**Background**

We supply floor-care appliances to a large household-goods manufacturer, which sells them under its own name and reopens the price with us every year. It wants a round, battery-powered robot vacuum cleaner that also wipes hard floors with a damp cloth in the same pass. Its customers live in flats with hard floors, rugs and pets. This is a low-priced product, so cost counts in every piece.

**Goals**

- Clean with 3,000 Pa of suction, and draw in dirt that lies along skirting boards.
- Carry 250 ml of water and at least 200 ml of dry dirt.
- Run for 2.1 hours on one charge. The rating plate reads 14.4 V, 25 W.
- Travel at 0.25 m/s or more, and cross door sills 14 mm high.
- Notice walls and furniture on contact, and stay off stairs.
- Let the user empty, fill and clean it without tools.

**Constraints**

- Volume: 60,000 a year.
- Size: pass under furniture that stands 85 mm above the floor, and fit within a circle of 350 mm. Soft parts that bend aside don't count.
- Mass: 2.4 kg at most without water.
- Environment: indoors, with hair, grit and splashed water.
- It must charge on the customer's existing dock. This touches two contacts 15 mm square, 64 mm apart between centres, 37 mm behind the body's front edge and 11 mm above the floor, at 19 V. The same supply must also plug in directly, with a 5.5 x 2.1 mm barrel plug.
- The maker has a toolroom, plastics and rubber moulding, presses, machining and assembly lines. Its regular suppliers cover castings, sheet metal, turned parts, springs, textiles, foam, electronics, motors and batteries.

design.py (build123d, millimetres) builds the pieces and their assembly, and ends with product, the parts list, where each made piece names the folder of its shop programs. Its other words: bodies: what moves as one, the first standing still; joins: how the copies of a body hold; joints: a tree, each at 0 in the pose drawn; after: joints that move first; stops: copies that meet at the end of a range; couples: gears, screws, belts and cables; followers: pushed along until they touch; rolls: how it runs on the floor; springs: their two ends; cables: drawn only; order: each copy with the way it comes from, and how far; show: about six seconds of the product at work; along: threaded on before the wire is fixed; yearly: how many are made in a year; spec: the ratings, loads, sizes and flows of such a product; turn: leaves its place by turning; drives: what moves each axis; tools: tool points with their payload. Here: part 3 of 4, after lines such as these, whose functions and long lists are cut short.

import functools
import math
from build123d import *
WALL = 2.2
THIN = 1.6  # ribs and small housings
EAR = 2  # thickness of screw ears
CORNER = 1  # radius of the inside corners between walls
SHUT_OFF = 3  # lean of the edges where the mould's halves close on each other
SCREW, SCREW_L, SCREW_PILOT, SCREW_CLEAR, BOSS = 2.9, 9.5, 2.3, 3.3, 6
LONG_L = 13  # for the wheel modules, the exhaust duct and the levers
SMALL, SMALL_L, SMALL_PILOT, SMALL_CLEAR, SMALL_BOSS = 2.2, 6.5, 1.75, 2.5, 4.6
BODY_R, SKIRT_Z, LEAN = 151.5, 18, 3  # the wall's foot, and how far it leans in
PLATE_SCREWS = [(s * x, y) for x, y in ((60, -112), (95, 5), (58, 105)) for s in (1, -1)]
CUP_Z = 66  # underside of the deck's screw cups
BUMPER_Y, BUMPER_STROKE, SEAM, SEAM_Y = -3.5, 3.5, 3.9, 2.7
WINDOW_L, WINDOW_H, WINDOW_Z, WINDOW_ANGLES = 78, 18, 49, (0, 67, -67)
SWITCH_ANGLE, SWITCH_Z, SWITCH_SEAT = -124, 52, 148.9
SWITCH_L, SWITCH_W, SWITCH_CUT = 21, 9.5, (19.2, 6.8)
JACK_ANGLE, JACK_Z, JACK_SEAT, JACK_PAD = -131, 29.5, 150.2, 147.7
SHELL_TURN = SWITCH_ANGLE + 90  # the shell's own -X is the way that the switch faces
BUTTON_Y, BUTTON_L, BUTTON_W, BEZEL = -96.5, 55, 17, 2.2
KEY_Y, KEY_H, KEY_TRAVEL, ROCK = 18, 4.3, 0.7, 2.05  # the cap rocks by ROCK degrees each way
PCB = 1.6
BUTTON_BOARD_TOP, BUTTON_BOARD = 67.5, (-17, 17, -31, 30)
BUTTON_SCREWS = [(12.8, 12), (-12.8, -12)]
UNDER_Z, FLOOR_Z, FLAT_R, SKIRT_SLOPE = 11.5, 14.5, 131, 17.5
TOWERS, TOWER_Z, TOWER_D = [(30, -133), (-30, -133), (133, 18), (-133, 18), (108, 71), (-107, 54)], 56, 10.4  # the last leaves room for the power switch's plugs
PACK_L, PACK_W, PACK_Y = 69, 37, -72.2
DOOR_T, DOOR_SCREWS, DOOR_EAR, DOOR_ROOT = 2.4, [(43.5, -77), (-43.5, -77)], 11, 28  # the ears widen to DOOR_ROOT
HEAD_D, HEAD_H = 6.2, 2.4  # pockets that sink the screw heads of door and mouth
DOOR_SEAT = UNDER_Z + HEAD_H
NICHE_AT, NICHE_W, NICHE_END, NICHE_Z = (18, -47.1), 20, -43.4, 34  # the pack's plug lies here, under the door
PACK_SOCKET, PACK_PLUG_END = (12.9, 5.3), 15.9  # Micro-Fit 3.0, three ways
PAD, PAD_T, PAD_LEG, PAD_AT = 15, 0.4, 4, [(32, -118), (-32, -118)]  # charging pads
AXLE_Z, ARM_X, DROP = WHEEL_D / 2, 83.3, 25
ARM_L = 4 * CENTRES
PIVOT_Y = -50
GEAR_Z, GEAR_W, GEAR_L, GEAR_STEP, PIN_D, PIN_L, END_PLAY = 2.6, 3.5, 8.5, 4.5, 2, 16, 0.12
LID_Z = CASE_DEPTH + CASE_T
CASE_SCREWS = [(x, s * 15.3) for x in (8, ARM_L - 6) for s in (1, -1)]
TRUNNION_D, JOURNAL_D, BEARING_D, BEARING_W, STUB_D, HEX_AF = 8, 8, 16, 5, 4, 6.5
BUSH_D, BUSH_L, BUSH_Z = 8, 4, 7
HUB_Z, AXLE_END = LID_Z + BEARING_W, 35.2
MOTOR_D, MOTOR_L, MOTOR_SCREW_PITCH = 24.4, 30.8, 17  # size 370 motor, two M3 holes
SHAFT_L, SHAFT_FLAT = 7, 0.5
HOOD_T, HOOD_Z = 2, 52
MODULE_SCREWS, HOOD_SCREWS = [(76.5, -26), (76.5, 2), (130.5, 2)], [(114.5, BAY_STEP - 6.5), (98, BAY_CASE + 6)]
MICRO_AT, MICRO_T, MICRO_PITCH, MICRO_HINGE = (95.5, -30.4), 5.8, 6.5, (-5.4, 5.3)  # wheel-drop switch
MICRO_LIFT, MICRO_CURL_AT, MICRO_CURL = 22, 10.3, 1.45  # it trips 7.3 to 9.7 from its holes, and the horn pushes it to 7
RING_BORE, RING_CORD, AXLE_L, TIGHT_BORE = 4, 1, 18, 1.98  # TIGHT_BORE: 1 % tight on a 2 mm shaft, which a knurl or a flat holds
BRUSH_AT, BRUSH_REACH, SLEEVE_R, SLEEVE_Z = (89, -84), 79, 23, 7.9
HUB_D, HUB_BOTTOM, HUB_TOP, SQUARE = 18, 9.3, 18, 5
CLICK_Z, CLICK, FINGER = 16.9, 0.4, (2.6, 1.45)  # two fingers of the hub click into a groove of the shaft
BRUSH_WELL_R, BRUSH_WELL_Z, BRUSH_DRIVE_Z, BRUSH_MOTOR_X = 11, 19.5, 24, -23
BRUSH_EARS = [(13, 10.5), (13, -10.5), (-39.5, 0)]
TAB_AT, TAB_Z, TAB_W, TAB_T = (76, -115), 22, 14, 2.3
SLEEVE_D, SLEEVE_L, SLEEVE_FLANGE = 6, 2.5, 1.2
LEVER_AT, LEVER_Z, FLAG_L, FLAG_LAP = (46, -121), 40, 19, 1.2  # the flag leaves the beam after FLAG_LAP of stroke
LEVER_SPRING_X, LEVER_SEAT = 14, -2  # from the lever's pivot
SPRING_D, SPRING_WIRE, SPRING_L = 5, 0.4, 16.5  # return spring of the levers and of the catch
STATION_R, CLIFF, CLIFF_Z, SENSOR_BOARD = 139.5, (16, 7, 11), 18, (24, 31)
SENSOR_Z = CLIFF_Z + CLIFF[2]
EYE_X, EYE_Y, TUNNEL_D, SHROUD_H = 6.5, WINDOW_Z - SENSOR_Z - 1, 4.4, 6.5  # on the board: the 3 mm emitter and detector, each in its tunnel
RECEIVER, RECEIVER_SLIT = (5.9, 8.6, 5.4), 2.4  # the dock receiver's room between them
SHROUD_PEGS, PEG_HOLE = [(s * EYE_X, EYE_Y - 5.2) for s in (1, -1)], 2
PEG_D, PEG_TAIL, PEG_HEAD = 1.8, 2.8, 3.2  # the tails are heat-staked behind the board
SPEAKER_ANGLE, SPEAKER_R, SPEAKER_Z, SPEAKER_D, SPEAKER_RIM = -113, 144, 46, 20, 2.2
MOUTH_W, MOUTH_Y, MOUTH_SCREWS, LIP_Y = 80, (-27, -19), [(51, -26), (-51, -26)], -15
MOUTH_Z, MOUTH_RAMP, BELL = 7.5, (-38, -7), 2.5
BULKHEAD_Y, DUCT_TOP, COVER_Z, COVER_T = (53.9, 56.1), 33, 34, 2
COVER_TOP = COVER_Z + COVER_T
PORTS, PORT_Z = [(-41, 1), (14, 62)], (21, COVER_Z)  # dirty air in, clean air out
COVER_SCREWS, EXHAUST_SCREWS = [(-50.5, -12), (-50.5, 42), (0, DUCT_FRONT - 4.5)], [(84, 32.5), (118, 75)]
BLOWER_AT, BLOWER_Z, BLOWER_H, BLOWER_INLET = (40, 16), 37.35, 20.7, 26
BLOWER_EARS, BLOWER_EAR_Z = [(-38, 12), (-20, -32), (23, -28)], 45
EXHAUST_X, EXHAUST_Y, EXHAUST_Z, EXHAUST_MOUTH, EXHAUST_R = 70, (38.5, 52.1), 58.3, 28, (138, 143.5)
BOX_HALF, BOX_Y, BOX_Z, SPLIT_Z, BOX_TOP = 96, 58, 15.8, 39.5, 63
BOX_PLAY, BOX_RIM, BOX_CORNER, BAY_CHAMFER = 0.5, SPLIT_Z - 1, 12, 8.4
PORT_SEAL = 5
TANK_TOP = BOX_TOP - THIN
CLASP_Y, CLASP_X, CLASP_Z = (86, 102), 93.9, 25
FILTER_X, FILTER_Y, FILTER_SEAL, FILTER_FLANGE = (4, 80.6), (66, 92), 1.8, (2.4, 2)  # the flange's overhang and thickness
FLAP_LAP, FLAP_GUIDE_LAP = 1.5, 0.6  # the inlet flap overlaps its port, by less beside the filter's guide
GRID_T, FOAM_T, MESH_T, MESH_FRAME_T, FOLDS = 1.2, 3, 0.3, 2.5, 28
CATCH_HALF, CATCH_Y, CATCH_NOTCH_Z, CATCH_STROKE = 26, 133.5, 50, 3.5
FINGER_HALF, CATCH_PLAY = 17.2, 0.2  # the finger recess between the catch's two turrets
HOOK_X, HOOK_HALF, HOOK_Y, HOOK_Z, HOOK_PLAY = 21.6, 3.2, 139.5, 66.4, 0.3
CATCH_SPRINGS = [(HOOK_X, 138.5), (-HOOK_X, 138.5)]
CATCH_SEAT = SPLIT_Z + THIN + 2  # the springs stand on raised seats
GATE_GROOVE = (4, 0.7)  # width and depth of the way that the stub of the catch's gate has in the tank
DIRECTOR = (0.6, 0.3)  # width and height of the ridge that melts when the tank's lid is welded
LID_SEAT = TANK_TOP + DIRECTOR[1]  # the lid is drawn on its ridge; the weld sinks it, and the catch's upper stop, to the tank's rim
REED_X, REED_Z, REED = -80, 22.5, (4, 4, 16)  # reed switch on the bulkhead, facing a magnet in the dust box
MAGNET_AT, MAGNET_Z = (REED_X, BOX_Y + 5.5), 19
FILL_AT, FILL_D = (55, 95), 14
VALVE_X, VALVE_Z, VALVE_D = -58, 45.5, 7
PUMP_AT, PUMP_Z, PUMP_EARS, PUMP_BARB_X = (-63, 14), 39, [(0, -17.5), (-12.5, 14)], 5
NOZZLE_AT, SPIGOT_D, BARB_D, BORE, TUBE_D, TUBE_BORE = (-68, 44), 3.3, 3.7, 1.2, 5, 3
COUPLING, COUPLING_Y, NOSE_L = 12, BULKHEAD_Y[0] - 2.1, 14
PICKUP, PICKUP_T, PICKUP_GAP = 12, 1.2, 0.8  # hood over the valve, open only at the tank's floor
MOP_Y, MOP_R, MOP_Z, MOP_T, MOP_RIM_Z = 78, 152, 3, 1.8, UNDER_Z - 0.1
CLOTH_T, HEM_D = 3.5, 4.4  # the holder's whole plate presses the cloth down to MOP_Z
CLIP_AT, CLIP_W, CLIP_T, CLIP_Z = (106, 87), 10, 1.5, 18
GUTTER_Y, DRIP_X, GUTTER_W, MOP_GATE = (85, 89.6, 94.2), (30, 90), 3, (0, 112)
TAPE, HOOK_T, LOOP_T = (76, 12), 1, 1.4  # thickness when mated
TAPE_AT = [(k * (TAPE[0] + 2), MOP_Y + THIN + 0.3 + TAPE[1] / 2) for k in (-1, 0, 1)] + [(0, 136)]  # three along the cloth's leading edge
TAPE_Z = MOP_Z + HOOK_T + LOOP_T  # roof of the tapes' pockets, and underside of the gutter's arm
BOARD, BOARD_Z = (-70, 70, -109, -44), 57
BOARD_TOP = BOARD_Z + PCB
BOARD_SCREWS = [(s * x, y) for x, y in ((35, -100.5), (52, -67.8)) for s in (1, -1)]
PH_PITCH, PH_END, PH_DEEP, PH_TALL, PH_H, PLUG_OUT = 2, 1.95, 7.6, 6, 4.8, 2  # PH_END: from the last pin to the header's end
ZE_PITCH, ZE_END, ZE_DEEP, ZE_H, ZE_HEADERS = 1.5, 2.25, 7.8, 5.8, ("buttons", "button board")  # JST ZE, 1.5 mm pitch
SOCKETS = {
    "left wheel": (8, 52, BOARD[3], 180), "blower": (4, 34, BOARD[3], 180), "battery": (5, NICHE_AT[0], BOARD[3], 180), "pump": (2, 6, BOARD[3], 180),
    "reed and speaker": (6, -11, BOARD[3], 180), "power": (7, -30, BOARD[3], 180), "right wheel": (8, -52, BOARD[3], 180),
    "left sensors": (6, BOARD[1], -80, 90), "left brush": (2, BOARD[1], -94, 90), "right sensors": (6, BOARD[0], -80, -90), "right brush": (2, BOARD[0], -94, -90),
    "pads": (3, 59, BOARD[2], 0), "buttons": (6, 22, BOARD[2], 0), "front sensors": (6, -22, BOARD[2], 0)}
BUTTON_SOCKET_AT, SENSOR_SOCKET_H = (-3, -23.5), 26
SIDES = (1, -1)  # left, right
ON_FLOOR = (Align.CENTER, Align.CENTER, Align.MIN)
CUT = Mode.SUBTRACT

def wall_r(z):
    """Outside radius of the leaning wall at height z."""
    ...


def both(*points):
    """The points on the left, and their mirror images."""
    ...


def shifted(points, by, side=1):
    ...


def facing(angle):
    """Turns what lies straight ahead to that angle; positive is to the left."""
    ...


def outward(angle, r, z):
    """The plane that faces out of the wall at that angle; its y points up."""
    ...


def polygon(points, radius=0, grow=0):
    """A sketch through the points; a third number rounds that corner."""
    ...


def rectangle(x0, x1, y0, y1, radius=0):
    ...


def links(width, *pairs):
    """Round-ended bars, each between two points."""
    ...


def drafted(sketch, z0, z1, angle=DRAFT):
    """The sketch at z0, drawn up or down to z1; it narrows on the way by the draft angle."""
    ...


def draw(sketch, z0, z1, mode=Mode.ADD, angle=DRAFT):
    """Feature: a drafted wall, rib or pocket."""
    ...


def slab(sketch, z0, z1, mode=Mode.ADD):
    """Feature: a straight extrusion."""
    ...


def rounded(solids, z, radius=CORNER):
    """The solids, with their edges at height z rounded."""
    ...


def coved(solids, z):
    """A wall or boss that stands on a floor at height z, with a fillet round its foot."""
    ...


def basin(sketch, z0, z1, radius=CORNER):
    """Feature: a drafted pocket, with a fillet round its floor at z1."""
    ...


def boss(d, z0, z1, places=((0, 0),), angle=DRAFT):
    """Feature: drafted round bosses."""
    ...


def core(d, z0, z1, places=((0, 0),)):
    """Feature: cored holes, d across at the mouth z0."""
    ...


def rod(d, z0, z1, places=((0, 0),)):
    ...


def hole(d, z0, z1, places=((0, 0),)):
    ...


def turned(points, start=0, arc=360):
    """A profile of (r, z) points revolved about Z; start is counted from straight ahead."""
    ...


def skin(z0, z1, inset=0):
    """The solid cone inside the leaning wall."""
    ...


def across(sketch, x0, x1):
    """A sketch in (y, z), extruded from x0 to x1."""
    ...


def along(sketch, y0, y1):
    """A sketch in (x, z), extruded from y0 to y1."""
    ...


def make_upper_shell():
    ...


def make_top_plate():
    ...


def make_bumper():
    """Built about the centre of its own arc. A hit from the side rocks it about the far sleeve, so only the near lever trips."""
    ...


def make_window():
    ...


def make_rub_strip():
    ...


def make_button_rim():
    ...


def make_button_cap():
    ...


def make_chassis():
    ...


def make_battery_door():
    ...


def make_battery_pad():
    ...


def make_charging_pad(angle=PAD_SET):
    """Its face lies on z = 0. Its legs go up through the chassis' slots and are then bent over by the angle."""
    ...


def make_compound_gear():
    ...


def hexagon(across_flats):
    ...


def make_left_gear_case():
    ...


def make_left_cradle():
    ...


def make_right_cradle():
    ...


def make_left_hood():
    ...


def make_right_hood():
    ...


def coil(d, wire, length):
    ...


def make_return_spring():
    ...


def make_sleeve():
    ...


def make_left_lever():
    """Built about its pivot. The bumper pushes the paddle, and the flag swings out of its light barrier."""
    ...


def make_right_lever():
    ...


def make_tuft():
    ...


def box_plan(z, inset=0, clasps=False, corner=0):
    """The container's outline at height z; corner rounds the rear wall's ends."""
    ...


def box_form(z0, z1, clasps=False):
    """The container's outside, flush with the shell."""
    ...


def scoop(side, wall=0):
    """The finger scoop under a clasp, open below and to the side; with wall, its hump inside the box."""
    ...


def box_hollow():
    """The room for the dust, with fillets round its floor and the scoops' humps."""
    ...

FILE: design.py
def make_dust_box():
    floor, (x0, x1), (front, rear), (lap, thick) = BOX_Z + THIN, FILTER_X, FILTER_Y, FILTER_FLANGE
    with BuildPart() as box:
        add(box_form(BOX_Z, BOX_RIM, True))
        add(box_hollow(), mode=CUT)
        add([scoop(side) for side in SIDES], mode=CUT)
        # The filter's pocket has a slot for the flange at the clean end only, so it won't go in back to front
        seat, slot = front - FILTER_SEAL, front + thick + 0.05
        wall = [(-1.8, BOX_Y + 1), (0, BOX_Y + 1), (0, seat - 1.75), (3, seat - 1.75), (3, seat), (0, seat), (0, slot), (lap, slot),
                (lap, rear + 0.3), (lap + 1.2, rear + 0.3), (lap + 1.2, rear + 2), (lap - 1.8, rear + 2), (lap - 1.8, slot + 1.75), (-1.8, slot + 1.75)]
        for x, way in ((x0, 1), (x1, -1)):
            draw(polygon([(x + way * u, y) for u, y in wall]), floor, BOX_RIM)
            fillet(box.edges().sort_by_distance((x + way * (lap - 1.8), (slot + rear) / 2, floor))[0], CORNER)  # outside only: inside, the filter fills the corner
        slab(rectangle(x0 + 1, x1 - 1, seat - 1.65, seat), floor, floor + 3)  # sill
        boss(9, floor, MAGNET_Z + 3, [MAGNET_AT])
        hole(6.1, MAGNET_Z, MAGNET_Z + 3, [MAGNET_AT])
        for side in SIDES:  # barbs for the tank's clasps
            barb = [(side * (CLASP_X - 0.6), CLASP_Z), (side * (CLASP_X + 1), CLASP_Z), (side * (CLASP_X + 1), CLASP_Z + 0.6), (side * (CLASP_X - 0.6), CLASP_Z + 3.4)]
            add(along(polygon(barb), CLASP_Y[0] + 4, CLASP_Y[1] - 4))
        for x0, x1 in PORTS:
            add(along(rectangle(x0, x1, *PORT_Z, 2), BOX_Y - 1, BOX_Y + 2), mode=CUT)
    return box.part


def catch_plan(grow=0):
    with BuildSketch() as plan:
        add(rectangle(-CATCH_HALF - grow, CATCH_HALF + grow, CATCH_Y - grow, 170, 1))
        Circle(wall_r(TANK_TOP) - THIN - CATCH_PLAY + grow, mode=Mode.INTERSECT)
        fillet(plan.vertices().group_by(Axis.Y)[-1], 1.2)
    return plan.sketch


def clasp_window(side, reach=100):
    return across(rectangle(CLASP_Y[0] + 3.7, CLASP_Y[1] - 3.7, CLASP_Z, CLASP_Z + 3.6), side * (CLASP_X - 1), side * reach)[0]


def tank_hollow():
    """The room for the water, round the catch's pocket. Its floor has a fillet, but for the seat of the pick-up hood."""
    floor, wall = SPLIT_Z + THIN, CATCH_PLAY + 1.8
    with BuildSketch() as plan:
        add(box_plan(TANK_TOP, THIN + 0.1, corner=1.5))
        add(rectangle(-CATCH_HALF - wall, CATCH_HALF + wall, CATCH_Y - wall, 170, 2), mode=CUT)
        fillet(plan.vertices().group_by(Axis.Y)[-1], 1.3)
    with BuildPart() as hollow:
        add(rounded(drafted(plan.sketch, TANK_TOP, floor), floor))
        draw(rectangle(VALVE_X - PICKUP / 2 - 0.4, VALVE_X + PICKUP / 2 + 0.4, BOX_Y + THIN + 0.1, BOX_Y + PICKUP), TANK_TOP, floor)
    return hollow.part


def make_water_tank():
    floor = SPLIT_Z + THIN
    with BuildPart() as tank:
        add(box_form(SPLIT_Z, TANK_TOP))
        add(tank_hollow(), mode=CUT)
        basin(catch_plan(CATCH_PLAY), TANK_TOP + 1, floor, 0.75)  # dry pocket of the catch
        wide, deep = GATE_GROOVE
        draw(rectangle(CATCH_HALF - 1, CATCH_HALF + deep, HOOK_Y - wide / 2, HOOK_Y + wide / 2, 0.5), TANK_TOP, TANK_TOP - CATCH_STROKE - 2, CUT)  # clears the catch's gate
        draw(rectangle(-CATCH_HALF + 1, CATCH_HALF - 1, CATCH_Y + 5, 160), TANK_TOP, CATCH_NOTCH_Z, CUT)  # the wall under it is the lip that a finger pulls on
        boss(SPRING_D, floor, CATCH_SEAT, CATCH_SPRINGS)
        boss(SPRING_D - 1.4, CATCH_SEAT, CATCH_SEAT + 3, CATCH_SPRINGS)
        core(2.2, SPLIT_Z, CATCH_SEAT - 1, CATCH_SPRINGS)
        for side in SIDES:  # clasps that snap over the dust box; to empty it, a fingertip in the scoop lifts their ends
            draw(rectangle(side * (CLASP_X + 0.1), side * (BOX_HALF - 0.3), CLASP_Y[0] + 0.1, CLASP_Y[1] - 0.1), SPLIT_Z, CLASP_Z - 5)
            add(clasp_window(side), mode=CUT)
        with Locations(Location((VALVE_X, BOX_Y, VALVE_Z), (90, 0, 0))):
            Cylinder(VALVE_D / 2, 6, mode=CUT)
    return tank.part


def pickup_room():
    half = PICKUP / 2 - PICKUP_T
    return drafted(rectangle(VALVE_X - half, VALVE_X + half, BOX_Y - 20, BOX_Y + PICKUP - PICKUP_T), SPLIT_Z + THIN, VALVE_Z + half, SHUT_OFF)[0]


def make_pickup_hood():
    """Cemented to the tank's wall and floor, over the valve: the pump draws the water through the gap at its foot."""
    floor, half = SPLIT_Z + THIN, PICKUP / 2
    with BuildPart() as hood:
        draw(rectangle(VALVE_X - half, VALVE_X + half, BOX_Y - 2, BOX_Y + PICKUP, 1), floor, VALVE_Z + half)
        slab(rectangle(VALVE_X - PICKUP, VALVE_X + PICKUP, BOX_Y - 3, BOX_Y + THIN + 0.3), floor, VALVE_Z + half, CUT)
        add(pickup_room(), mode=CUT)
        slab(rectangle(VALVE_X - 3.5, VALVE_X + 3.5, BOX_Y + half, BOX_Y + PICKUP + 1), floor, floor + PICKUP_GAP, CUT)
    return hood.part


def water_plan(inset):
    """The tank's outline at its rim, without the catch's pocket."""
    wall = CATCH_PLAY + 1.9 - inset
    return box_plan(TANK_TOP, inset) - rectangle(-CATCH_HALF - wall, CATCH_HALF + wall, CATCH_Y - wall, 170, 2)


def hook_plan(side, grow=0):
    with BuildSketch() as plan:
        add(rectangle(side * HOOK_X - HOOK_HALF - grow, side * HOOK_X + HOOK_HALF + grow, HOOK_Y - grow, 170))
        Circle(wall_r(HOOK_Z) - WALL - HOOK_PLAY + grow, mode=Mode.INTERSECT)
    return plan.sketch

def make_tank_lid():
    wide, top = DIRECTOR[0], LID_SEAT + THIN
    with BuildPart() as lid:
        add(drafted(box_plan(SKIRT_Z, 0.2), LID_SEAT, top, 0)[0] & skin(LID_SEAT - 1, top + 1))
        with BuildSketch(Plane.XY.offset(LID_SEAT)):  # lip that locates it for welding
            add(box_plan(TANK_TOP, THIN + 0.25))
            add(box_plan(TANK_TOP, THIN + 1.45), mode=CUT)
            add(rectangle(-CATCH_HALF - 3, CATCH_HALF + 3, CATCH_Y - 3, 170), mode=CUT)
        extrude(amount=-1.5)
        draw(water_plan(0.9 - wide / 2) - water_plan(0.9 + wide / 2), LID_SEAT, TANK_TOP, angle=35)  # energy director, over the middle of the tank's rim
        rod(FILL_D + 15, LID_SEAT - THIN, LID_SEAT, [FILL_AT])
        hole(FILL_D + 12, LID_SEAT, top, [FILL_AT])
        hole(FILL_D, LID_SEAT - THIN, LID_SEAT, [FILL_AT])
        slab(rectangle(0.8 - FINGER_HALF, FINGER_HALF - 0.8, CATCH_Y, 170, 2), LID_SEAT, top, CUT)  # open over the finger recess
        for side in SIDES:
            slab(hook_plan(side, 0.15), LID_SEAT, top, CUT)
    return lid.part


def finger_room():
    return drafted(rectangle(-FINGER_HALF, FINGER_HALF, CATCH_Y - 20, 170), LID_SEAT, CATCH_NOTCH_Z, SHUT_OFF)[0]


def make_catch():
    """A pad between two sprung turrets. A finger in the recess presses it down, which draws both hooks clear of the shell and bares the tank's lip to pull on."""
    top, foot = LID_SEAT, SPLIT_Z + THIN + CATCH_STROKE
    with BuildPart() as catch:
        draw(catch_plan(), top, foot)
        chamfer(catch.faces().sort_by(Axis.Z)[0].edges(), 0.6)  # clears the fillet of its pocket
        add(finger_room(), mode=CUT)
        draw(catch_plan(-THIN), foot, CATCH_NOTCH_Z - 1.8, CUT)
        for side in SIDES:
            draw(catch_plan(-THIN) & rectangle(side * (FINGER_HALF + 1.4), side * CATCH_HALF, CATCH_Y, 170), foot, top - 1.8, CUT)
            ramp = polygon([(HOOK_Y - 1, top), (160, top), (160, HOOK_Z), (HOOK_Y + 4, HOOK_Z), (HOOK_Y, BOX_TOP + 0.2), (HOOK_Y - 1, BOX_TOP + 0.2)])
            add(across(ramp, 0, side * CATCH_HALF)[0] & drafted(hook_plan(side), top, HOOK_Z + 1)[0])
        core(2.4, top - 1.8, BOX_TOP + 0.5, both((HOOK_X, HOOK_Y + 3.1)))
        boss(SPRING_D - 1.4, top - 1.8, top - 4.8, CATCH_SPRINGS)
    return catch.part


def make_fill_plug():
    """Its flange lies on z = 0; a pin hole lets air into the tank."""
    r = FILL_D / 2
    with BuildPart() as plug:
        add(turned([(0.65, 1.4), (r + 3, 1.4), (r + 3, 0), (r + 0.2, 0), (r + 0.2, -THIN), (r + 0.7, -THIN - 0.4), (r - 0.2, -THIN - 2), (r - 1.4, -THIN - 2), (r - 1.4, 0), (0.65, 0)]))
        slab(links(6, ((r, 0), (r + 2.5, 0))), 0, 1.4)  # pull tab
    return plug.part


def make_box_gasket():
    with BuildPart() as gasket:
        with BuildSketch():
            add(box_plan(SPLIT_Z, 0.3, True))
            add(box_plan(SPLIT_Z, 3.8, True), mode=CUT)
            add(rectangle(FILTER_X[0] - 3, FILTER_X[1] + 3, BOX_Y + 2, FILTER_Y[0] + 5))  # roof of the clean chamber
        extrude(amount=1.5)
    return gasket.part


def make_port_gasket():
    """Flat, its y is the robot's height.

    Like all foam it is drawn at its free thickness, into what squeezes it."""
    with BuildPart() as gasket:
        slab(rectangle(PORTS[0][0] - PORT_SEAL, PORTS[1][1] + PORT_SEAL, PORT_Z[0] - PORT_SEAL, BOX_RIM, 5), 0, PORT_SEAL)
        for x0, x1 in PORTS:
            slab(rectangle(x0, x1, PORT_Z[0], BOX_RIM - PORT_SEAL, 2), 0, PORT_SEAL, CUT)
    return gasket.part


def make_inlet_flap():
    """Flat, its y is the robot's height; bonded along its top, it is drawn open by the air."""
    with BuildPart() as flap:
        slab(rectangle(PORTS[0][0] - FLAP_LAP, PORTS[0][1] + FLAP_GUIDE_LAP, PORT_Z[0] - FLAP_LAP, BOX_RIM - 0.8, 1), 0, 0.5)
    return flap.part


FILTER_W, FILTER_H, FILTER_D = FILTER_X[1] - FILTER_X[0] - 2 * FILTER_FLANGE[0] - 0.4, BOX_RIM - BOX_Z - THIN, FILTER_Y[1] - FILTER_Y[0]
MESH_Z = FILTER_D - MESH_FRAME_T - MESH_T


def filter_outline(inset=0, lap=0, radius=1):
    return rectangle(-FILTER_W / 2 - lap + inset, FILTER_W / 2 + lap - inset, -FILTER_H / 2 + inset, FILTER_H / 2 - inset, radius)


def make_filter_frame():
    """Its grid and its flange, on the clean side, lie on z = 0."""
    lap, thick = FILTER_FLANGE
    with BuildPart() as frame:
        draw(filter_outline(), 0, FILTER_D)
        draw(filter_outline(lap=lap), 0, thick)
        draw(filter_outline(1.4, radius=0), FILTER_D, GRID_T, CUT)
        with GridLocations((FILTER_W - 3) / 4, 0, 4, 1):
            Box((FILTER_W - 3) / 4 - 1.4, FILTER_H - 5, 4, mode=CUT)
    return frame.part


def make_mesh_frame():
    """The mesh is bonded to its face on z = 0. It plugs the filter frame, and pulls out by its fin so that mesh and foam can be washed."""
    with BuildPart() as frame:
        slab(filter_outline(1.38), 0, MESH_FRAME_T)
        chamfer(frame.faces().sort_by(Axis.Z)[0].edges(), 0.3)
        with GridLocations(FILTER_W / 2 - 2.5, 0, 2, 1):
            Box(FILTER_W / 2 - 4.5, FILTER_H - 7, 2 * MESH_FRAME_T, mode=CUT)
        draw(rectangle(-0.8, 0.8, -6, 6), MESH_FRAME_T, MESH_FRAME_T + 6)
    return frame.part


def make_filter_gasket():
    with BuildPart() as gasket:
        slab(filter_outline(lap=FILTER_FLANGE[0]), 0, 3)
        slab(filter_outline(2.6, 1), 0, 3, CUT)
    return gasket.part


def make_pleats():
    """About 0.016 m2 of paper."""
    depth, fold = MESH_Z - FOAM_T - GRID_T, 3
    step = (FILTER_W - 3.3) / (2 * FOLDS)
    ridge = [((k - FOLDS) * step, (k % 2) * (depth - fold)) for k in range(2 * FOLDS + 1)]
    with BuildPart() as pleats:
        add(along(polygon(ridge + [(x, z + fold) for x, z in ridge[::-1]]), -FILTER_H / 2 + 1.65, FILTER_H / 2 - 1.65))
    return pleats.part


def make_foam_filter():
    with BuildPart() as foam:
        slab(filter_outline(1.1), 0, FOAM_T)
    return foam.part


# ---------------------------------------------------------------- water path and mop

def hose_barb(length):
    """For 3 mm tube; it stands on z = 0."""
    return turned([(0, 0), (SPIGOT_D / 2, 0), (SPIGOT_D / 2, length - 3), (BARB_D / 2, length - 3), (TUBE_BORE / 2 + 0.03, length), (0, length)])


def make_coupling():
    """Its plate lies on z = 0; the nose (+Z) passes through the lips of the tank's valve, the barb takes the tube."""
    r = BARB_D / 2
    with BuildPart() as coupling:
        with Locations(Rot(0, 90, 0)):
            for way in SIDES:
                draw(rectangle(-2, 0, -COUPLING / 2, COUPLING / 2), 0, way * COUPLING / 2)
        add(turned([(0, 1), (r, 1), (r, NOSE_L - 1.5), (r - 0.3, NOSE_L), (0, NOSE_L)]))
        add(Pos(0, 0, 1) * Rot(180, 0, 0) * hose_barb(8))
        for end in (-7, NOSE_L):
            core(BORE, end, (NOSE_L - 7) / 2)
    return coupling.part


def mop_plan(grow=0, corner=6):
    with BuildSketch() as plan:
        Circle(MOP_R + grow)
        add(rectangle(-170, 170, MOP_Y - grow, 170), mode=Mode.INTERSECT)
        fillet(plan.vertices(), corner)
    return plan.sketch


def gutter(width):
    """From a cup under the nozzle to the middle of the holder; there it forks twice, so that each of the four holes gets the same share."""
    (x, y), (feed, fork, drip), middle = NOZZLE_AT, GUTTER_Y, sum(DRIP_X) / 2
    runs = [((x, y), (x, feed)), ((x, feed), (0, feed)), ((0, feed), (0, fork)), ((-middle, fork), (middle, fork))]
    for side in SIDES:
        runs += [((side * middle, fork), (side * middle, drip)), ((side * DRIP_X[0], drip), (side * DRIP_X[1], drip))]
    with BuildSketch() as plan:
        add(links(width, *runs))
        with Locations(NOZZLE_AT):
            Circle(width / 2 + 2.5)
    return plan.sketch


def tape_pockets(grow):
    """One pocket along the holder's front edge, and one at its rear."""
    x, y = TAPE[0] / 2 + grow, TAPE[1] / 2 + grow
    return [rectangle(a[0] - x, b[0] + x, a[1] - y, a[1] + y, grow) for a, b in ((TAPE_AT[0], TAPE_AT[2]), (TAPE_AT[3], TAPE_AT[3]))]


def under_gutter():
    """The room under the gutter's arm: it clears the cloth's hem, and its skid rises to the front."""
    x, y = NOZZLE_AT
    side_view = polygon([(y - 18, 0), (MOP_Y + 1, 0), (MOP_Y + 1, TAPE_Z), (y - 6, TAPE_Z), (y - 18, MOP_RIM_Z - 0.5)])
    return across(side_view, x - 9, x + 9)[0] & drafted(rectangle(x - 8, x + 8, y - 18, MOP_Y + 0.2), MOP_Z, MOP_RIM_Z, SHUT_OFF)[0]


def clip_taper(x0, x1):
    """A wedge from x0 to x1 whose front and rear are the edges of a clip, CLIP_W apart where it enters the chassis."""
    half = CLIP_W / 2 + (UNDER_Z - MOP_Z) * math.tan(math.radians(SHUT_OFF))
    return drafted(rectangle(x0, x1, CLIP_AT[1] - half, CLIP_AT[1] + half), MOP_Z, CLIP_Z + 4, SHUT_OFF)[0]


def under_barb(side):
    """The room under a clip's barb, down through its window in the plate."""
    x, y = CLIP_AT
    front_view = polygon(shifted([(-0.12, MOP_Z), (4, MOP_Z), (4, CLIP_Z + 0.6), (-0.12, CLIP_Z + 0.6)], (x, 0), side))
    return along(front_view, y - CLIP_W, y + CLIP_W)[0] & clip_taper(0, side * (x + 2.7))


def make_mop_holder():
    top, floor = MOP_Z + MOP_T, TAPE_Z + MOP_T
    with BuildPart() as holder:
        draw(mop_plan(), MOP_Z, MOP_RIM_Z)
        basin(mop_plan(-THIN, 4.4), MOP_RIM_Z, floor)
        front, rear = tape_pockets(THIN)
        with BuildSketch(mode=Mode.PRIVATE) as plate:  # behind the front tapes' pocket it goes deeper
            add(mop_plan(-THIN, 4.4))
            add(rectangle(-170, 170, 0, front.bounding_box().max.Y), mode=CUT)
            fillet(plate.vertices().group_by(Axis.Y)[0], 2)
        basin(plate.sketch, MOP_RIM_Z, top)
        draw(rear, MOP_Z, floor)
        for side in SIDES:  # wings that follow the skirt
            add(turned([(MOP_R - 1.7, top), (MOP_R - 0.1, top), (MOP_R - 0.3, SKIRT_Z - 1), (MOP_R - 1.5, SKIRT_Z - 1)], side * 132 - 6, 12))
        add(turned([(MOP_R - 1, MOP_RIM_Z - 1.8), (MOP_R + 5, MOP_RIM_Z - 1.8), (MOP_R + 5, MOP_RIM_Z + 1.6), (MOP_R + 3.4, MOP_RIM_Z + 1.6), (MOP_R + 3.3, MOP_RIM_Z), (MOP_R - 1, MOP_RIM_Z)], 172, 16))  # grip
        channel = drafted(gutter(GUTTER_W + 2 * THIN + 0.2), MOP_Z, MOP_RIM_Z)  # leads the water from the nozzle to four holes, where the cloth wicks it out
        add(channel)
        for level, z in ((rectangle(-170, 170, MOP_Y + 1, 170), top), (front, floor)):  # fillets at its foot
            add(coved(channel, z) & drafted(level, z, MOP_RIM_Z, 0)[0])
        draw(links(2, (NOZZLE_AT, (NOZZLE_AT[0], NOZZLE_AT[1] - 15))), MOP_Z, MOP_RIM_Z)  # skid that lifts the arm over the edge of a rug
        basin(gutter(GUTTER_W), MOP_RIM_Z, floor, 0.7)
        add(under_gutter(), mode=CUT)
        for pocket in tape_pockets(0.3):
            slab(pocket, MOP_Z, TAPE_Z, CUT)
        hole(1.5, MOP_Z, floor, both(*[(x, GUTTER_Y[2]) for x in DRIP_X]))
        add([under_barb(side) for side in SIDES], mode=CUT)
        for side in SIDES:  # clips; their barbs slope by 45 degrees, so a pull on the grip frees them
            x, y = CLIP_AT
            clip = [(x - CLIP_T - 0.2, floor), (x - 0.12, floor), (x, CLIP_Z - 0.1), (x + 0.7, CLIP_Z + 0.6), (x + 0.7, CLIP_Z + 1), (x - 0.6, CLIP_Z + 3.4), (x - CLIP_T, CLIP_Z + 3.4)]
            add(along(polygon(shifted(clip, (0, 0), side)), y - CLIP_W, y + CLIP_W)[0] & clip_taper(-170, 170))
    return holder.part


def make_mop_cloth():
    with BuildPart() as cloth:
        slab(mop_plan(0.5), 0, CLOTH_T)
    return cloth.part


def make_hem():
    """Binding cord, sewn round the cloth."""
    with BuildPart() as hem:
        path = Pos(0, 0, HEM_D / 2) * mop_plan(0.5 + HEM_D / 2 - 0.3, 6 + HEM_D / 2 - 0.3).face().outer_wire()
        with BuildSketch(Plane(path @ 0, z_dir=path % 0)):
            Circle(HEM_D / 2)
        sweep(path=path)
    return hem.part


def tape(thickness):
    with BuildPart() as strip:
        Box(*TAPE, thickness, align=ON_FLOOR)
    return strip.part


def make_hook_tape():
    return tape(HOOK_T)


def make_loop_tape():
    return tape(LOOP_T)


def tube(points, bend=0):
    with BuildPart() as hose:
        with BuildLine() as path:
            FilletPolyline(*points, radius=bend) if bend else Line(*points)
        with BuildSketch(Plane(points[0], z_dir=Vector(points[1]) - Vector(points[0]))):
            Circle(TUBE_D / 2)
            Circle(TUBE_BORE / 2, mode=CUT)
        sweep(path=path.wire())
    return hose.part


def make_inlet_tube():
    return tube([(VALVE_X, PUMP_AT[1] + 14.5, VALVE_Z), (VALVE_X, COUPLING_Y - 2.2, VALVE_Z)])


def make_outlet_tube():
    return tube([(NOZZLE_AT[0], PUMP_AT[1] + 14.5, VALVE_Z), (*NOZZLE_AT, VALVE_Z), (*NOZZLE_AT, FLOOR_Z + 0.5)], 10)


# ---------------------------------------------------------------- circuit boards

def make_main_board():
    with BuildPart() as board:
        slab(rectangle(*BOARD, 2), 0, PCB)
        hole(3.2, 0, PCB, BOARD_SCREWS)
    return board.part


def make_button_board():
    with BuildPart() as board:
        slab(rectangle(*BUTTON_BOARD, 2), 0, PCB)
        hole(SMALL_CLEAR, 0, PCB, BUTTON_SCREWS)
    return board.part


def make_sensor_board():
    with BuildPart() as board:
        slab(rectangle(-SENSOR_BOARD[0] / 2, SENSOR_BOARD[0] / 2, 0, SENSOR_BOARD[1]), 0, PCB)
        hole(PEG_HOLE, 0, PCB, SHROUD_PEGS)
    return board.part


def receiver_room():
    wide, high, deep = RECEIVER
    return drafted(rectangle(-wide / 2, wide / 2, EYE_Y - high / 2, EYE_Y + high / 2), 0, deep)[0]


def make_sensor_shroud(staked=True):
    """Stands on the sensor board's face, z = 0. Its tunnels keep the emitter's light and the window's glare from the detector; a slit gives the dock receiver its direction."""
    eyes, (wide, high, deep) = both((EYE_X, EYE_Y)), RECEIVER
    with BuildPart() as shroud:
        draw(links(TUNNEL_D + 2.6, eyes), 0, SHROUD_H)
        draw(rectangle(-wide / 2 - 1.3, wide / 2 + 1.3, EYE_Y - high / 2 - 1.3, EYE_Y + high / 2 + 1.3, 1), 0, SHROUD_H)
        slab(links(PEG_HOLE + 1.6, *zip(eyes, SHROUD_PEGS)), 0, THIN)
        rod(PEG_D, 0, -PCB, SHROUD_PEGS)
        end = PEG_HEAD if staked else PEG_D
        rod(end, -PCB, -PCB - PEG_TAIL * (PEG_D / end) ** 2, SHROUD_PEGS)
        chamfer(shroud.faces().group_by(Axis.Z)[0].edges(), 0.3)
        core(TUNNEL_D, SHROUD_H, 0, eyes)
        add(receiver_room(), mode=CUT)
        slab(rectangle(-RECEIVER_SLIT / 2, RECEIVER_SLIT / 2, EYE_Y - 3, EYE_Y + 3), deep, SHROUD_H, CUT)
    return shroud.part


# ---------------------------------------------------------------- bought parts

def pan_screw(d, length, head, high, point):
    with BuildPart() as screw:
        add(turned([(0, -length), (d * (0.1 if point > 1 else 0.38), -length), (d / 2, point - length), (d / 2, 0), (head / 2, 0), (head / 2, high, high / 2), (0, high)]))
        with Locations((0, 0, high)), PolarLocations(0, 2, 0, 180):
            Box(d, d / 5, high, mode=CUT)  # cross recess
    return screw.part


def make_screw():
    return pan_screw(SCREW, SCREW_L, 5.5, 2.4, 2.3)


def make_long_screw():
    return pan_screw(SCREW, LONG_L, 5.5, 2.4, 2.3)


def make_small_screw():
    return pan_screw(SMALL, SMALL_L, 4.2, 1.8, 1.8)


def make_motor_screw():
    return pan_screw(3, 5, 5.6, 2.4, 0.4)


def make_pin(length=PIN_L):
    with BuildPart() as pin:
        rod(PIN_D, 0, length)
        chamfer(pin.edges().filter_by(GeomType.CIRCLE), 0.2)
    return pin.part


def make_caster_axle():
    return make_pin(AXLE_L)


def make_caster_ring():
    with BuildPart() as ring:
        Torus((RING_BORE + RING_CORD) / 2, RING_CORD / 2)
    return ring.part


def make_hose_clip():
    with BuildPart() as clip:
        rod(TUBE_D + 1, 0, 3)
        for way in SIDES:  # ears
            slab(links(0.6, ((-2.3, way * 1.3), (-5.5, way * 2.6))), 0, 3)
        hole(TUBE_D - 0.1, 0, 3)
    return clip.part


def make_bearing_inner():
    return coil(10.6, (10.6 - JOURNAL_D) / 2, BEARING_W)


def make_bearing_outer():
    return coil(BEARING_D, (BEARING_D - 10.7) / 2, BEARING_W)


def make_bush():
    return coil(BUSH_D, (BUSH_D - STUB_D) / 2, BUSH_L)


def make_wheel_motor():
    """Its face lies on z = 0. The encoder's board, with a Hall sensor, sits on its tail."""
    with BuildPart() as motor:
        rod(MOTOR_D, -MOTOR_L, 0)
        fillet(motor.edges().filter_by(GeomType.CIRCLE), 0.8)
        rod(6.2, 0, 1.7)
        rod(MOTOR_D - 1, -MOTOR_L - 1.6, -MOTOR_L)
        with Locations((9.3, 0, -MOTOR_L - 3.6)):
            Box(4, 12, 4)  # socket of the lead
        with Locations((-9, 0, -MOTOR_L - 3.6)):
            Box(1.6, 4, 4)  # Hall sensor
        hole(2.1, -MOTOR_L - 2, 2)
        hole(3, -3.6, 0, [(0, s * MOTOR_SCREW_PITCH / 2) for s in SIDES])
    return motor.part


def make_wheel_rotor():
    with BuildPart() as rotor:
        rod(2, -MOTOR_L - 5, SHAFT_L)
        slab(rectangle(SHAFT_FLAT, 2, -2, 2), 2, SHAFT_L, CUT)
        rod(13, -MOTOR_L - 5, -MOTOR_L - 2.2)  # the encoder's magnet disc
    return rotor.part


def make_brush_gearmotor():
    """Its ears lie on z = 0, its output points down through the origin."""
    with BuildPart() as drive:
        slab(links(26, ((0, 0), (BRUSH_MOTOR_X, 0))), 0, 10)
        fillet(drive.faces().sort_by(Axis.Z)[-1].edges(), 0.7)
        slab(links(6.6, *[(p, (p[0] * 0.7, p[1] * 0.7)) for p in BRUSH_EARS]), 0, EAR)
        rod(MOTOR_D, 10, 24, [(BRUSH_MOTOR_X, 0)])
        rod(6, 24, 25, [(BRUSH_MOTOR_X, 0)])
        rod(8.6, BRUSH_WELL_Z - BRUSH_DRIVE_Z, 0)  # bush and felt seal
        hole(7.2, BRUSH_WELL_Z - BRUSH_DRIVE_Z, 7)
        hole(SCREW_CLEAR, 0, EAR, BRUSH_EARS)
    return drive.part


def make_brush_shaft():
    with BuildPart() as shaft:
        rod(7.1, HUB_TOP - BRUSH_DRIVE_Z, 6.9)
        slab(rectangle(-SQUARE / 2, SQUARE / 2, -SQUARE / 2, SQUARE / 2, 0.3), HUB_BOTTOM + 3.5 - BRUSH_DRIVE_Z, HUB_TOP - BRUSH_DRIVE_Z)
        chamfer(shaft.faces().sort_by(Axis.Z)[0].edges(), 0.25)
        z, root = CLICK_Z - BRUSH_DRIVE_Z, SQUARE / 2 - CLICK - 0.05
        with PolarLocations(0, 4):  # the groove that the brush clicks into
            add(across(polygon([(root, z - 0.05), (root, z + 0.3), (root + 0.6, z + 1.1), (root + 0.6, z - 0.65)]), -SQUARE / 2 - 0.2, SQUARE / 2 + 0.2), mode=CUT)
    return shaft.part


def scroll(inset, end):
    """The blower's spiral casing with its outlet toward +X."""
    y0, y1 = EXHAUST_Y[0] - BLOWER_AT[1] + 0.4 + inset, EXHAUST_Y[1] - BLOWER_AT[1] - 0.4 - inset
    with BuildSketch() as plan:
        with Locations((-1.5, y1 + inset - 32)):
            Circle(32 - inset)
        add(rectangle(-1.5, end, y0, y1))
    return plan.sketch


def make_blower():
    """Its underside, with the inlet, lies on z = 0; motor and driver board are on top."""
    ear, end = BLOWER_EAR_Z - BLOWER_Z, EXHAUST_X - BLOWER_AT[0] + 5
    with BuildPart() as blower:
        slab(scroll(0, end), 0, BLOWER_H)
        slab(links(7, *[(p, (p[0] * 0.7, p[1] * 0.7)) for p in BLOWER_EARS]), ear, ear + EAR)
        rod(BLOWER_INLET, COVER_Z - BLOWER_Z, 0)
        rod(42, BLOWER_H, BLOWER_H + 4)
        rod(12, BLOWER_H + 4, BLOWER_H + 6.5)
        slab(rectangle(-11, -1, -25, -17), BLOWER_H, BLOWER_H + 5.5)  # socket of the lead
        slab(scroll(1.2, end + 1), 1.2, BLOWER_H - 1.2, CUT)
        hole(BLOWER_INLET - 2, COVER_Z - BLOWER_Z, 2)
        hole(3.1, BLOWER_H - 2, BLOWER_H + 5)
        hole(SCREW_CLEAR, ear, ear + EAR, BLOWER_EARS)
    return blower.part


def make_impeller():
    with BuildPart() as impeller:
        rod(50, BLOWER_H - 4, BLOWER_H - 2.5)
        rod(10, BLOWER_H - 9, BLOWER_H - 4)
        rod(3, BLOWER_H - 4, BLOWER_H + 4.9)
        with PolarLocations(0, 9):
            slab(polygon([(12, 0), (19, 5), (21.5, 12), (20.6, 12.3), (18.3, 5.7), (11.6, 0.9)]), 2.5, BLOWER_H - 4)
    return impeller.part


def make_pump():
    """Its ears lie on z = 0: the head above them, the gearmotor below, both barbs toward +Y."""
    z = VALVE_Z - PUMP_Z
    with BuildPart() as pump:
        rod(25, 0, 12)
        slab(rectangle(-8.5, 8.5, 0, 14, 1), 2.5, 10.5)
        slab(links(6.6, *[(p, (p[0] * 0.7, p[1] * 0.7)) for p in PUMP_EARS]), 0, EAR)
        slab(rectangle(-6, 6, -5, 5, 3), -23, 0)
        slab(rectangle(5, 11, -14, -7), 3, 9)  # socket of the lead
        for side in SIDES:
            with Locations(Location((side * PUMP_BARB_X, 0, z), (-90, 0, 0))):
                add(Pos(0, 0, 14) * hose_barb(5.5))
                hole(BORE, 6, 19.5)
        hole(17, 3, 11)
        hole(3.1, -3, 3)
        hole(SCREW_CLEAR, 0, EAR, PUMP_EARS)
    return pump.part


def make_pump_rotor():
    with BuildPart() as rotor:
        rod(3, -2.9, 10.7)
        rod(14, 9.5, 10.7)
        with PolarLocations(5.2, 3):
            rod(5, 3.5, 9.5)
    return rotor.part


def make_valve():
    """The tank's front face lies on z = 0, the lips point into the water along +Z. Only they grip the coupling's nose, and are drawn as it spreads them; without it they shut."""
    r, lips, bore = VALVE_D / 2, BARB_D / 2 - 0.1, BARB_D / 2 + 0.2
    with BuildPart() as valve:
        add(turned([(bore + 0.7, -1), (r + 1, -1), (r + 1, 0.05), (r + 0.1, 0.05), (r + 0.1, 2), (r + 0.6, 2), (r - 0.4, 4), (lips + 0.6, 6), (lips, 6), (lips, 5), (bore, 4), (bore, 0.5)]))
    return valve.part


def make_battery():
    with BuildPart() as pack:
        add(across(rectangle(-PACK_W / 2, PACK_W / 2, 0, PACK_W, 9), -PACK_L / 2, PACK_L / 2))
        fillet(pack.faces().filter_by(Axis.X).edges(), 1)
    return pack.part


def make_pack_socket():
    """Its ears lie on z = 0; the mouth faces down."""
    x, y = PACK_SOCKET[0] / 2, PACK_SOCKET[1] / 2
    with BuildPart() as housing:
        slab(rectangle(-x, x, -y, y), -8, 8.9)
        slab(rectangle(-x - 2, x + 2, -2, 2), 0, 1)
        for side in SIDES:  # snap wedges
            add(along(polygon(shifted([(-0.2, -EAR - 0.05), (0.6, -EAR - 0.05), (-0.2, -6.5)], (x, 0), side)), -1.5, 1.5))
        add(across(polygon([(-y + 0.2, -5), (-y - 0.5, -5), (-y + 0.2, -7.5)]), -1.5, 1.5))  # ramp for the plug's latch
        slab(rectangle(-5.05, 5.05, -2.1, 2.1), -8, -1.9, CUT)
    return housing.part


def make_pack_plug():
    """Drawn in its place in the socket."""
    y = PACK_SOCKET[1] / 2
    with BuildPart() as housing:
        slab(rectangle(-4.95, 4.95, -2, 2), -PACK_PLUG_END, -1.9)
        latch = [(-1.9, -12), (-1.9, -10.5), (-y - 0.6, -10.5), (-y - 0.6, -4.95), (-y - 0.05, -4.95), (-y - 0.6, -3.5), (-y - 1.6, -3.5), (-y - 1.6, -15), (-y - 0.6, -15), (-y - 0.6, -12)]
        add(across(polygon(latch), -1.5, 1.5))
    return housing.part


def make_microswitch():
    with BuildPart() as case:
        slab(rectangle(-6.4, 6.4, -1.5, 5, 0.4), 0, MICRO_T)
        with Locations((0, -3.25, 2.9)), GridLocations(5.08, 0, 3, 1):
            Box(0.5, 3.5, 1.2)  # terminals
        hole(2, 0, MICRO_T, both((MICRO_PITCH / 2, 0)))
        hole(1.3, 1.2, 4.6, [MICRO_HINGE])
    return case.part


def make_microswitch_lever():
    with BuildPart() as lever:
        with Locations(Location((*MICRO_HINGE, 2.9), (0, 0, MICRO_LIFT))):
            Cylinder(0.6, 3.2)
            slab(rectangle(0, MICRO_CURL_AT - MICRO_CURL + 0.3, -0.15, 0.15), -1.6, 1.6)
            with Locations((MICRO_CURL_AT, 0)):
                add(turned([(MICRO_CURL - 0.3, -1.6), (MICRO_CURL, -1.6), (MICRO_CURL, 1.6), (MICRO_CURL - 0.3, 1.6)], 90, 180))
    return lever.part


def make_light_barrier():
    """Hangs under the board from z = 0; its slot runs along X."""
    with BuildPart() as barrier:
        slab(rectangle(-3, 3, -6.5, 6.5, 0.5), -10, 0)
        slab(rectangle(-4, 4, -2.5, 2.5), -10, -3, CUT)
    return barrier.part


def make_cliff_sensor():
    with BuildPart() as sensor:
        Box(*CLIFF, align=ON_FLOOR)
        slab(rectangle(-CLIFF[0] / 2 - 1.6, CLIFF[0] / 2 + 1.6, -CLIFF[1] / 2, CLIFF[1] / 2), CLIFF[2] - 1.5, CLIFF[2])
        hole(5, 0, 2, both((4, 0)))  # emitter and detector
    return sensor.part


def make_reed_switch():
    with BuildPart() as reed:
        Box(REED[0] - 0.1, REED[1] - 0.1, REED[2])
        chamfer(reed.faces().sort_by(Axis.Z)[0].edges(), 0.4)
    return reed.part


def make_magnet():
    with BuildPart() as magnet:
        rod(6, 0, 3)
        chamfer(magnet.edges().filter_by(GeomType.CIRCLE), 0.15)
    return magnet.part


def make_mesh():
    with BuildPart() as mesh:
        slab(filter_outline(1.7), 0, MESH_T)
    return mesh.part


def make_speaker():
    """Its rim's front lies on z = 0."""
    with BuildPart() as speaker:
        add(turned([(0, -0.7), (4, -1.2), (SPEAKER_D / 2 - 1.5, -0.3), (SPEAKER_D / 2 - 1.5, 0), (SPEAKER_D / 2, 0), (SPEAKER_D / 2, -SPEAKER_RIM), (5.5, -SPEAKER_RIM), (5.5, -4), (0, -4)]))
    return speaker.part


def make_key():
    with BuildPart() as key:
        Box(6.2, 6.2, 3, align=ON_FLOOR)
        hole(3.1, 1.8 - KEY_TRAVEL, 3)
    return key.part


def make_key_plunger():
    with BuildPart() as plunger:
        rod(3, 1.8, KEY_H)
    return plunger.part


def make_switch_housing():
    """Its rim seats on z = 0."""
    length, width = SWITCH_CUT
    with BuildPart() as housing:
        slab(rectangle(-SWITCH_L / 2, SWITCH_L / 2, -SWITCH_W / 2, SWITCH_W / 2, 1), 0, 0.8)
        slab(rectangle(-length / 2 + 0.1, length / 2 - 0.1, -width / 2 + 0.1, width / 2 - 0.1), -10.5, 0)
        for side in SIDES:  # snap wedges
            add(along(polygon(shifted([(-0.2, -1.8), (0.45, -2.1), (-0.2, -6.5)], (length / 2, 0), side)), -1.5, 1.5))
        slab(rectangle(-length / 2 + 1.2, length / 2 - 1.2, -width / 2 + 0.8, width / 2 - 0.8), -4.5, 1.2, CUT)
        with Locations(Location((0, 0, -1), (90, 0, 0))):
            Cylinder(0.65, width - 0.7, mode=CUT)
        with Locations((0, 0, -13), (6, 0, -13)):
            Box(0.8, 2.8, 5)  # tabs
    return housing.part


def make_switch_rocker():
    r = SWITCH_CUT[0] / 2 - 1.4
    with BuildPart() as rocker:
        with Locations(Location((0, 0, -1), (0, 6, 0))):
            add(along(polygon([(0, 1.2), (r - 0.4, 1.8), (r - 0.1, 0), (r - 0.6, -2), (0.6 - r, -2), (0.1 - r, 0), (0.4 - r, 1.8)]), 1 - SWITCH_CUT[1] / 2, SWITCH_CUT[1] / 2 - 1))
        with Locations(Location((0, 0, -1), (90, 0, 0))):
            Cylinder(0.6, SWITCH_CUT[1] - 0.8)
    return rocker.part


def make_jack():
    with BuildPart() as jack:
        rod(10, 0, 1)
        rod(8, -8, 0)
        rod(6.5, -12, -8)
        hole(5.7, -8, 1)
        rod(2, -8, -0.5)
    return jack.part


def make_jack_nut():
    with BuildPart() as nut:
        slab(hexagon(10), -2, 0)
        hole(8, -2, 0)
    return nut.part


def socket(ways, deep=PH_DEEP, pitch=PH_PITCH, end=PH_END, high=PH_H):
    """JST header: it lies on z = 0, its mouth at the origin faces -Y."""
    half = (ways - 1) * pitch / 2 + end
    with BuildPart() as header:
        slab(rectangle(-half, half, 0, deep), 0, high)
        slab(rectangle(-half + 0.5, half - 0.5, 0, 4.8), 0.6, high - 0.6, CUT)
        slab(rectangle(-0.6, 0.6, 0, 4), high - 0.6, high, CUT)  # keyway
    return header.part


def plug(ways, pitch=PH_PITCH, end=PH_END, high=PH_H):
    half = (ways - 1) * pitch / 2 + end
    with BuildPart() as housing:
        slab(rectangle(-half + 0.48, half - 0.48, 0, 4.8), 0.6, high - 0.6)
        slab(rectangle(-half, half, -PLUG_OUT, 0), 0.3, high - 0.3)
        slab(rectangle(-0.5, 0.5, 0, 3.8), high - 0.6, high - 0.1)  # key
    return housing.part


def make_socket_2():
    return socket(2)


def make_socket_3():
    return socket(3)


def make_socket_4():
    return socket(4)


def make_socket_5():
    return socket(5)


def make_socket_6():
    return socket(6)


def make_socket_7():
    return socket(7)


def make_socket_8():
    return socket(8)


def make_upright_socket():
    return socket(6, PH_TALL)


def make_ze_socket():
    return socket(6, ZE_DEEP, ZE_PITCH, ZE_END, ZE_H)


def make_ze_plug():
    return plug(6, ZE_PITCH, ZE_END, ZE_H)


def make_plug_2():
    return plug(2)

def make_plug_3():
    return plug(3)


def make_plug_4():
    return plug(4)


def make_plug_5():
    return plug(5)


def make_plug_6():
    return plug(6)


def make_plug_7():
    return plug(7)


def make_plug_8():
    return plug(8)


# ---------------------------------------------------------------- places

UP, DOWN, FRONT, REAR = (0, 0, 1), (0, 0, -1), (0, -1, 0), (0, 1, 0)
FLIP = Rot(180, 0, 0)
UPRIGHT = Rot(90, 0, 0)  # a flat piece stood up, its z toward the front
ARMS = [Location(Plane((side * ARM_X, PIVOT_Y, AXLE_Z), x_dir=(0, 1, 0), z_dir=(side, 0, 0))) for side in SIDES]
MICROS = [Location((side * MICRO_AT[0], MICRO_AT[1], HOOD_Z), 180) for side in SIDES]
BRUSH_DRIVES = [Location((side * BRUSH_AT[0], BRUSH_AT[1], BRUSH_DRIVE_Z), 90 - side * 90) for side in SIDES]
BRUSHES = [Location((*p, 0), -90) for p in both(BRUSH_AT)]
STATIONS = [outward(angle, STATION_R - PCB / 2, SENSOR_Z) for angle in WINDOW_ANGLES]
SWITCH = outward(SWITCH_ANGLE, SWITCH_SEAT, SWITCH_Z)
JACK = outward(JACK_ANGLE, JACK_SEAT, JACK_Z)
SPEAKER = outward(SPEAKER_ANGLE, SPEAKER_R, SPEAKER_Z)
FILTER = Location(Plane((sum(FILTER_X) / 2, FILTER_Y[0], BOX_RIM - FILTER_H / 2), x_dir=(1, 0, 0), z_dir=REAR))
PACK_PLUG = Pos(*NICHE_AT, NICHE_Z + EAR)
PACK_PADS = [Pos(0, PACK_Y, FLOOR_Z + PACK_W), *[Pos(0, PACK_Y) * outward(90 * k, (PACK_W, PACK_L)[k % 2] / 2, FLOOR_Z + PACK_W / 2).location for k in range(4)]]
KEYS = [Pos(0, BUTTON_Y + way * KEY_Y, BUTTON_BOARD_TOP) for way in SIDES]
SLEEVES = [Pos(*p, z) for z, at in ((LEVER_Z, LEVER_AT), (TAB_Z, TAB_AT)) for p in both(at)]

# Every socket: its ways and its place
HEADERS = {name: (ways, Location((x, y, BOARD_TOP), turn)) for name, (ways, x, y, turn) in SOCKETS.items()}
HEADERS["button board"] = (6, Location((BUTTON_SOCKET_AT[0], BUTTON_Y + BUTTON_SOCKET_AT[1], BUTTON_BOARD_TOP - PCB), 90) * Rot(0, 180, 0))
STATION_NAMES = ("front station", "left station", "right station")
for name, station in zip(STATION_NAMES, STATIONS):
    HEADERS[name] = (6, station.location * Pos(0, SENSOR_SOCKET_H - PH_H / 2, -PH_TALL) * Rot(90, 0, 0) * Rot(0, 180, 0))


def headers(ways, but=()):
    return [place for name, (n, place) in HEADERS.items() if n == ways and name not in but + ZE_HEADERS]


def from_above(z, places):
    return [Pos(x, y, z) for x, y in places]


def from_below(z, places):
    return [Pos(x, y, z) * FLIP for x, y in places]


# Screws by what they hold
SCREWS = {
    "mouth": from_below(MOUTH_Z + HEAD_H, MOUTH_SCREWS),
    "door": from_below(DOOR_SEAT, DOOR_SCREWS),
    "shell": from_below(TOWER_Z - EAR, TOWERS),
    "brush drives": from_above(BRUSH_DRIVE_Z + EAR, [p for side in SIDES for p in shifted(BRUSH_EARS, BRUSH_AT, side)]),
    "cover": from_above(COVER_TOP, COVER_SCREWS),
    "blower": from_above(BLOWER_EAR_Z + EAR, shifted(BLOWER_EARS, BLOWER_AT)),
    "pump": from_above(PUMP_Z + EAR, shifted(PUMP_EARS, PUMP_AT)),
    "bumper": [p * Pos(0, 0, SLEEVE_L + SLEEVE_FLANGE) for p in SLEEVES[2:]],
    "board": from_above(BOARD_TOP, BOARD_SCREWS),
    "left wheel": [ARMS[0] * Pos(ARM_L, 0, AXLE_END + 2)],
    "right wheel": [ARMS[1] * Pos(ARM_L, 0, AXLE_END + 2)]}
LONG_SCREWS = {
    "modules": from_above(AXLE_Z + EAR, both(*MODULE_SCREWS)),
    "exhaust": from_above(COVER_TOP + EAR, EXHAUST_SCREWS),
    "levers": [p * Pos(0, 0, SLEEVE_L + SLEEVE_FLANGE) for p in SLEEVES[:2]]}
SMALL_SCREWS = {
    "left lid": [ARMS[0] * p for p in from_above(LID_Z, CASE_SCREWS)],
    "right lid": [ARMS[1] * p for p in from_above(LID_Z, CASE_SCREWS)],
    "left hood": from_above(AXLE_Z + EAR, HOOD_SCREWS),
    "right hood": from_above(AXLE_Z + EAR, shifted(HOOD_SCREWS, (0, 0), -1)),
    "plate": from_below(CUP_Z, PLATE_SCREWS),
    "buttons": from_below(BUTTON_BOARD_TOP - PCB, shifted(BUTTON_SCREWS, (0, BUTTON_Y)))}

if __name__ == "__main__":
    screw, long_screw, small_screw, motor_screw, pin, tuft = make_screw(), make_long_screw(), make_small_screw(), make_motor_screw(), make_pin(), make_tuft()
    compound_gear, window, sleeve, return_spring = make_compound_gear(), make_window(), make_sleeve(), make_return_spring()
    assembly = Compound(children=[
        Pos() * make_chassis(),  # Chassis-1
        facing(SHELL_TURN) * make_upper_shell(),  # Upper shell-1
        Pos() * make_top_plate(),  # Top plate-1
        Pos(0, BUMPER_Y) * make_bumper(),  # Bumper-1
        *[Pos(0, BUMPER_Y) * facing(angle) * window for angle in WINDOW_ANGLES],  # Window
        Pos(0, BUMPER_Y) * make_rub_strip(),  # Rub strip-1
        Pos(0, BUTTON_Y) * make_button_rim(),  # Button rim-1
        Pos(0, BUTTON_Y) * make_button_cap(),  # Button cap-1
        Pos(0, BUTTON_Y, BUTTON_BOARD_TOP - PCB) * make_button_board(),  # Button board-1
        *[place * make_key() for place in KEYS],  # Key
        *[place * make_key_plunger() for place in KEYS],  # Key plunger
        SWITCH.location * make_switch_housing(),  # Power switch-1
        SWITCH.location * make_switch_rocker(),  # Power rocker-1
        JACK.location * make_jack(),  # Charging socket-1
        JACK.location * Pos(0, 0, JACK_PAD - JACK_SEAT) * make_jack_nut(),  # Socket nut-1
        SPEAKER.location * make_speaker(),  # Loudspeaker-1
        Pos(*LEVER_AT, LEVER_Z) * make_left_lever(),  # Left bumper lever-1
        Pos(-LEVER_AT[0], LEVER_AT[1], LEVER_Z) * make_right_lever(),  # Right bumper lever-1
        *[place * sleeve for place in SLEEVES],  # Sleeve
        *[Pos(x, y + LEVER_SEAT, LEVER_Z + TAB_T / 2) * Rot(-90, 0, 0) * return_spring for x, y in both((LEVER_AT[0] + LEVER_SPRING_X, LEVER_AT[1]))],  # Return spring
        *[Pos(x, y + FLAG_L, BOARD_Z) * make_light_barrier() for x, y in both(LEVER_AT)],  # Light barrier
        *[station.location * make_sensor_board() for station in STATIONS],  # Sensor board
        *[station.location * Pos(0, 0, PCB) * make_sensor_shroud() for station in STATIONS],  # Sensor shroud
        *[facing(angle) * Pos(0, -STATION_R, CLIFF_Z) * make_cliff_sensor() for angle in WINDOW_ANGLES],  # Cliff sensor
        Pos(0, 0, BOARD_Z) * make_main_board(),  # Main board-1
        *[place * make_socket_2() for place in headers(2)],  # Socket 2-way
        *[place * make_socket_3() for place in headers(3)],  # Socket 3-way
        *[place * make_socket_4() for place in headers(4)],  # Socket 4-way
        *[place * make_socket_5() for place in headers(5)],  # Socket 5-way
        *[place * make_socket_6() for place in headers(6, STATION_NAMES)],  # Socket 6-way
        *[place * make_socket_7() for place in headers(7)],  # Socket 7-way
        *[place * make_socket_8() for place in headers(8)],  # Socket 8-way
        *[HEADERS[name][1] * make_upright_socket() for name in STATION_NAMES],  # Upright socket
        *[HEADERS[name][1] * make_ze_socket() for name in ZE_HEADERS],  # ZE socket
        *[HEADERS[name][1] * make_ze_plug() for name in ZE_HEADERS],  # ZE plug
        *[place * make_plug_2() for place in headers(2)],  # Plug 2-way
        *[place * make_plug_3() for place in headers(3)],  # Plug 3-way
        *[place * make_plug_4() for place in headers(4)],  # Plug 4-way
        *[place * make_plug_5() for place in headers(5)],  # Plug 5-way
        *[place * make_plug_6() for place in headers(6)],  # Plug 6-way
        *[place * make_plug_7() for place in headers(7)],  # Plug 7-way
        *[place * make_plug_8() for place in headers(8)],  # Plug 8-way
        Pos(0, PACK_Y, FLOOR_Z) * make_battery(),  # Battery pack-1
        PACK_PLUG * make_pack_socket(),  # Pack socket-1
        PACK_PLUG * make_pack_plug(),  # Pack plug-1
        *[place * make_battery_pad() for place in PACK_PADS],  # Battery pad
        Pos() * make_battery_door(),  # Battery door-1
        *[Pos(x, y, UNDER_Z - PAD_T) * make_charging_pad() for x, y in PAD_AT],  # Charging pad
        Pos() * make_left_cradle(),  # Left wheel cradle-1
        Pos() * make_right_cradle(),  # Right wheel cradle-1
        Pos() * make_left_hood(),  # Left wheel hood-1
        Pos() * make_right_hood(),  # Right wheel hood-1
        ARMS[0] * make_left_gear_case(),  # Left gear case-1
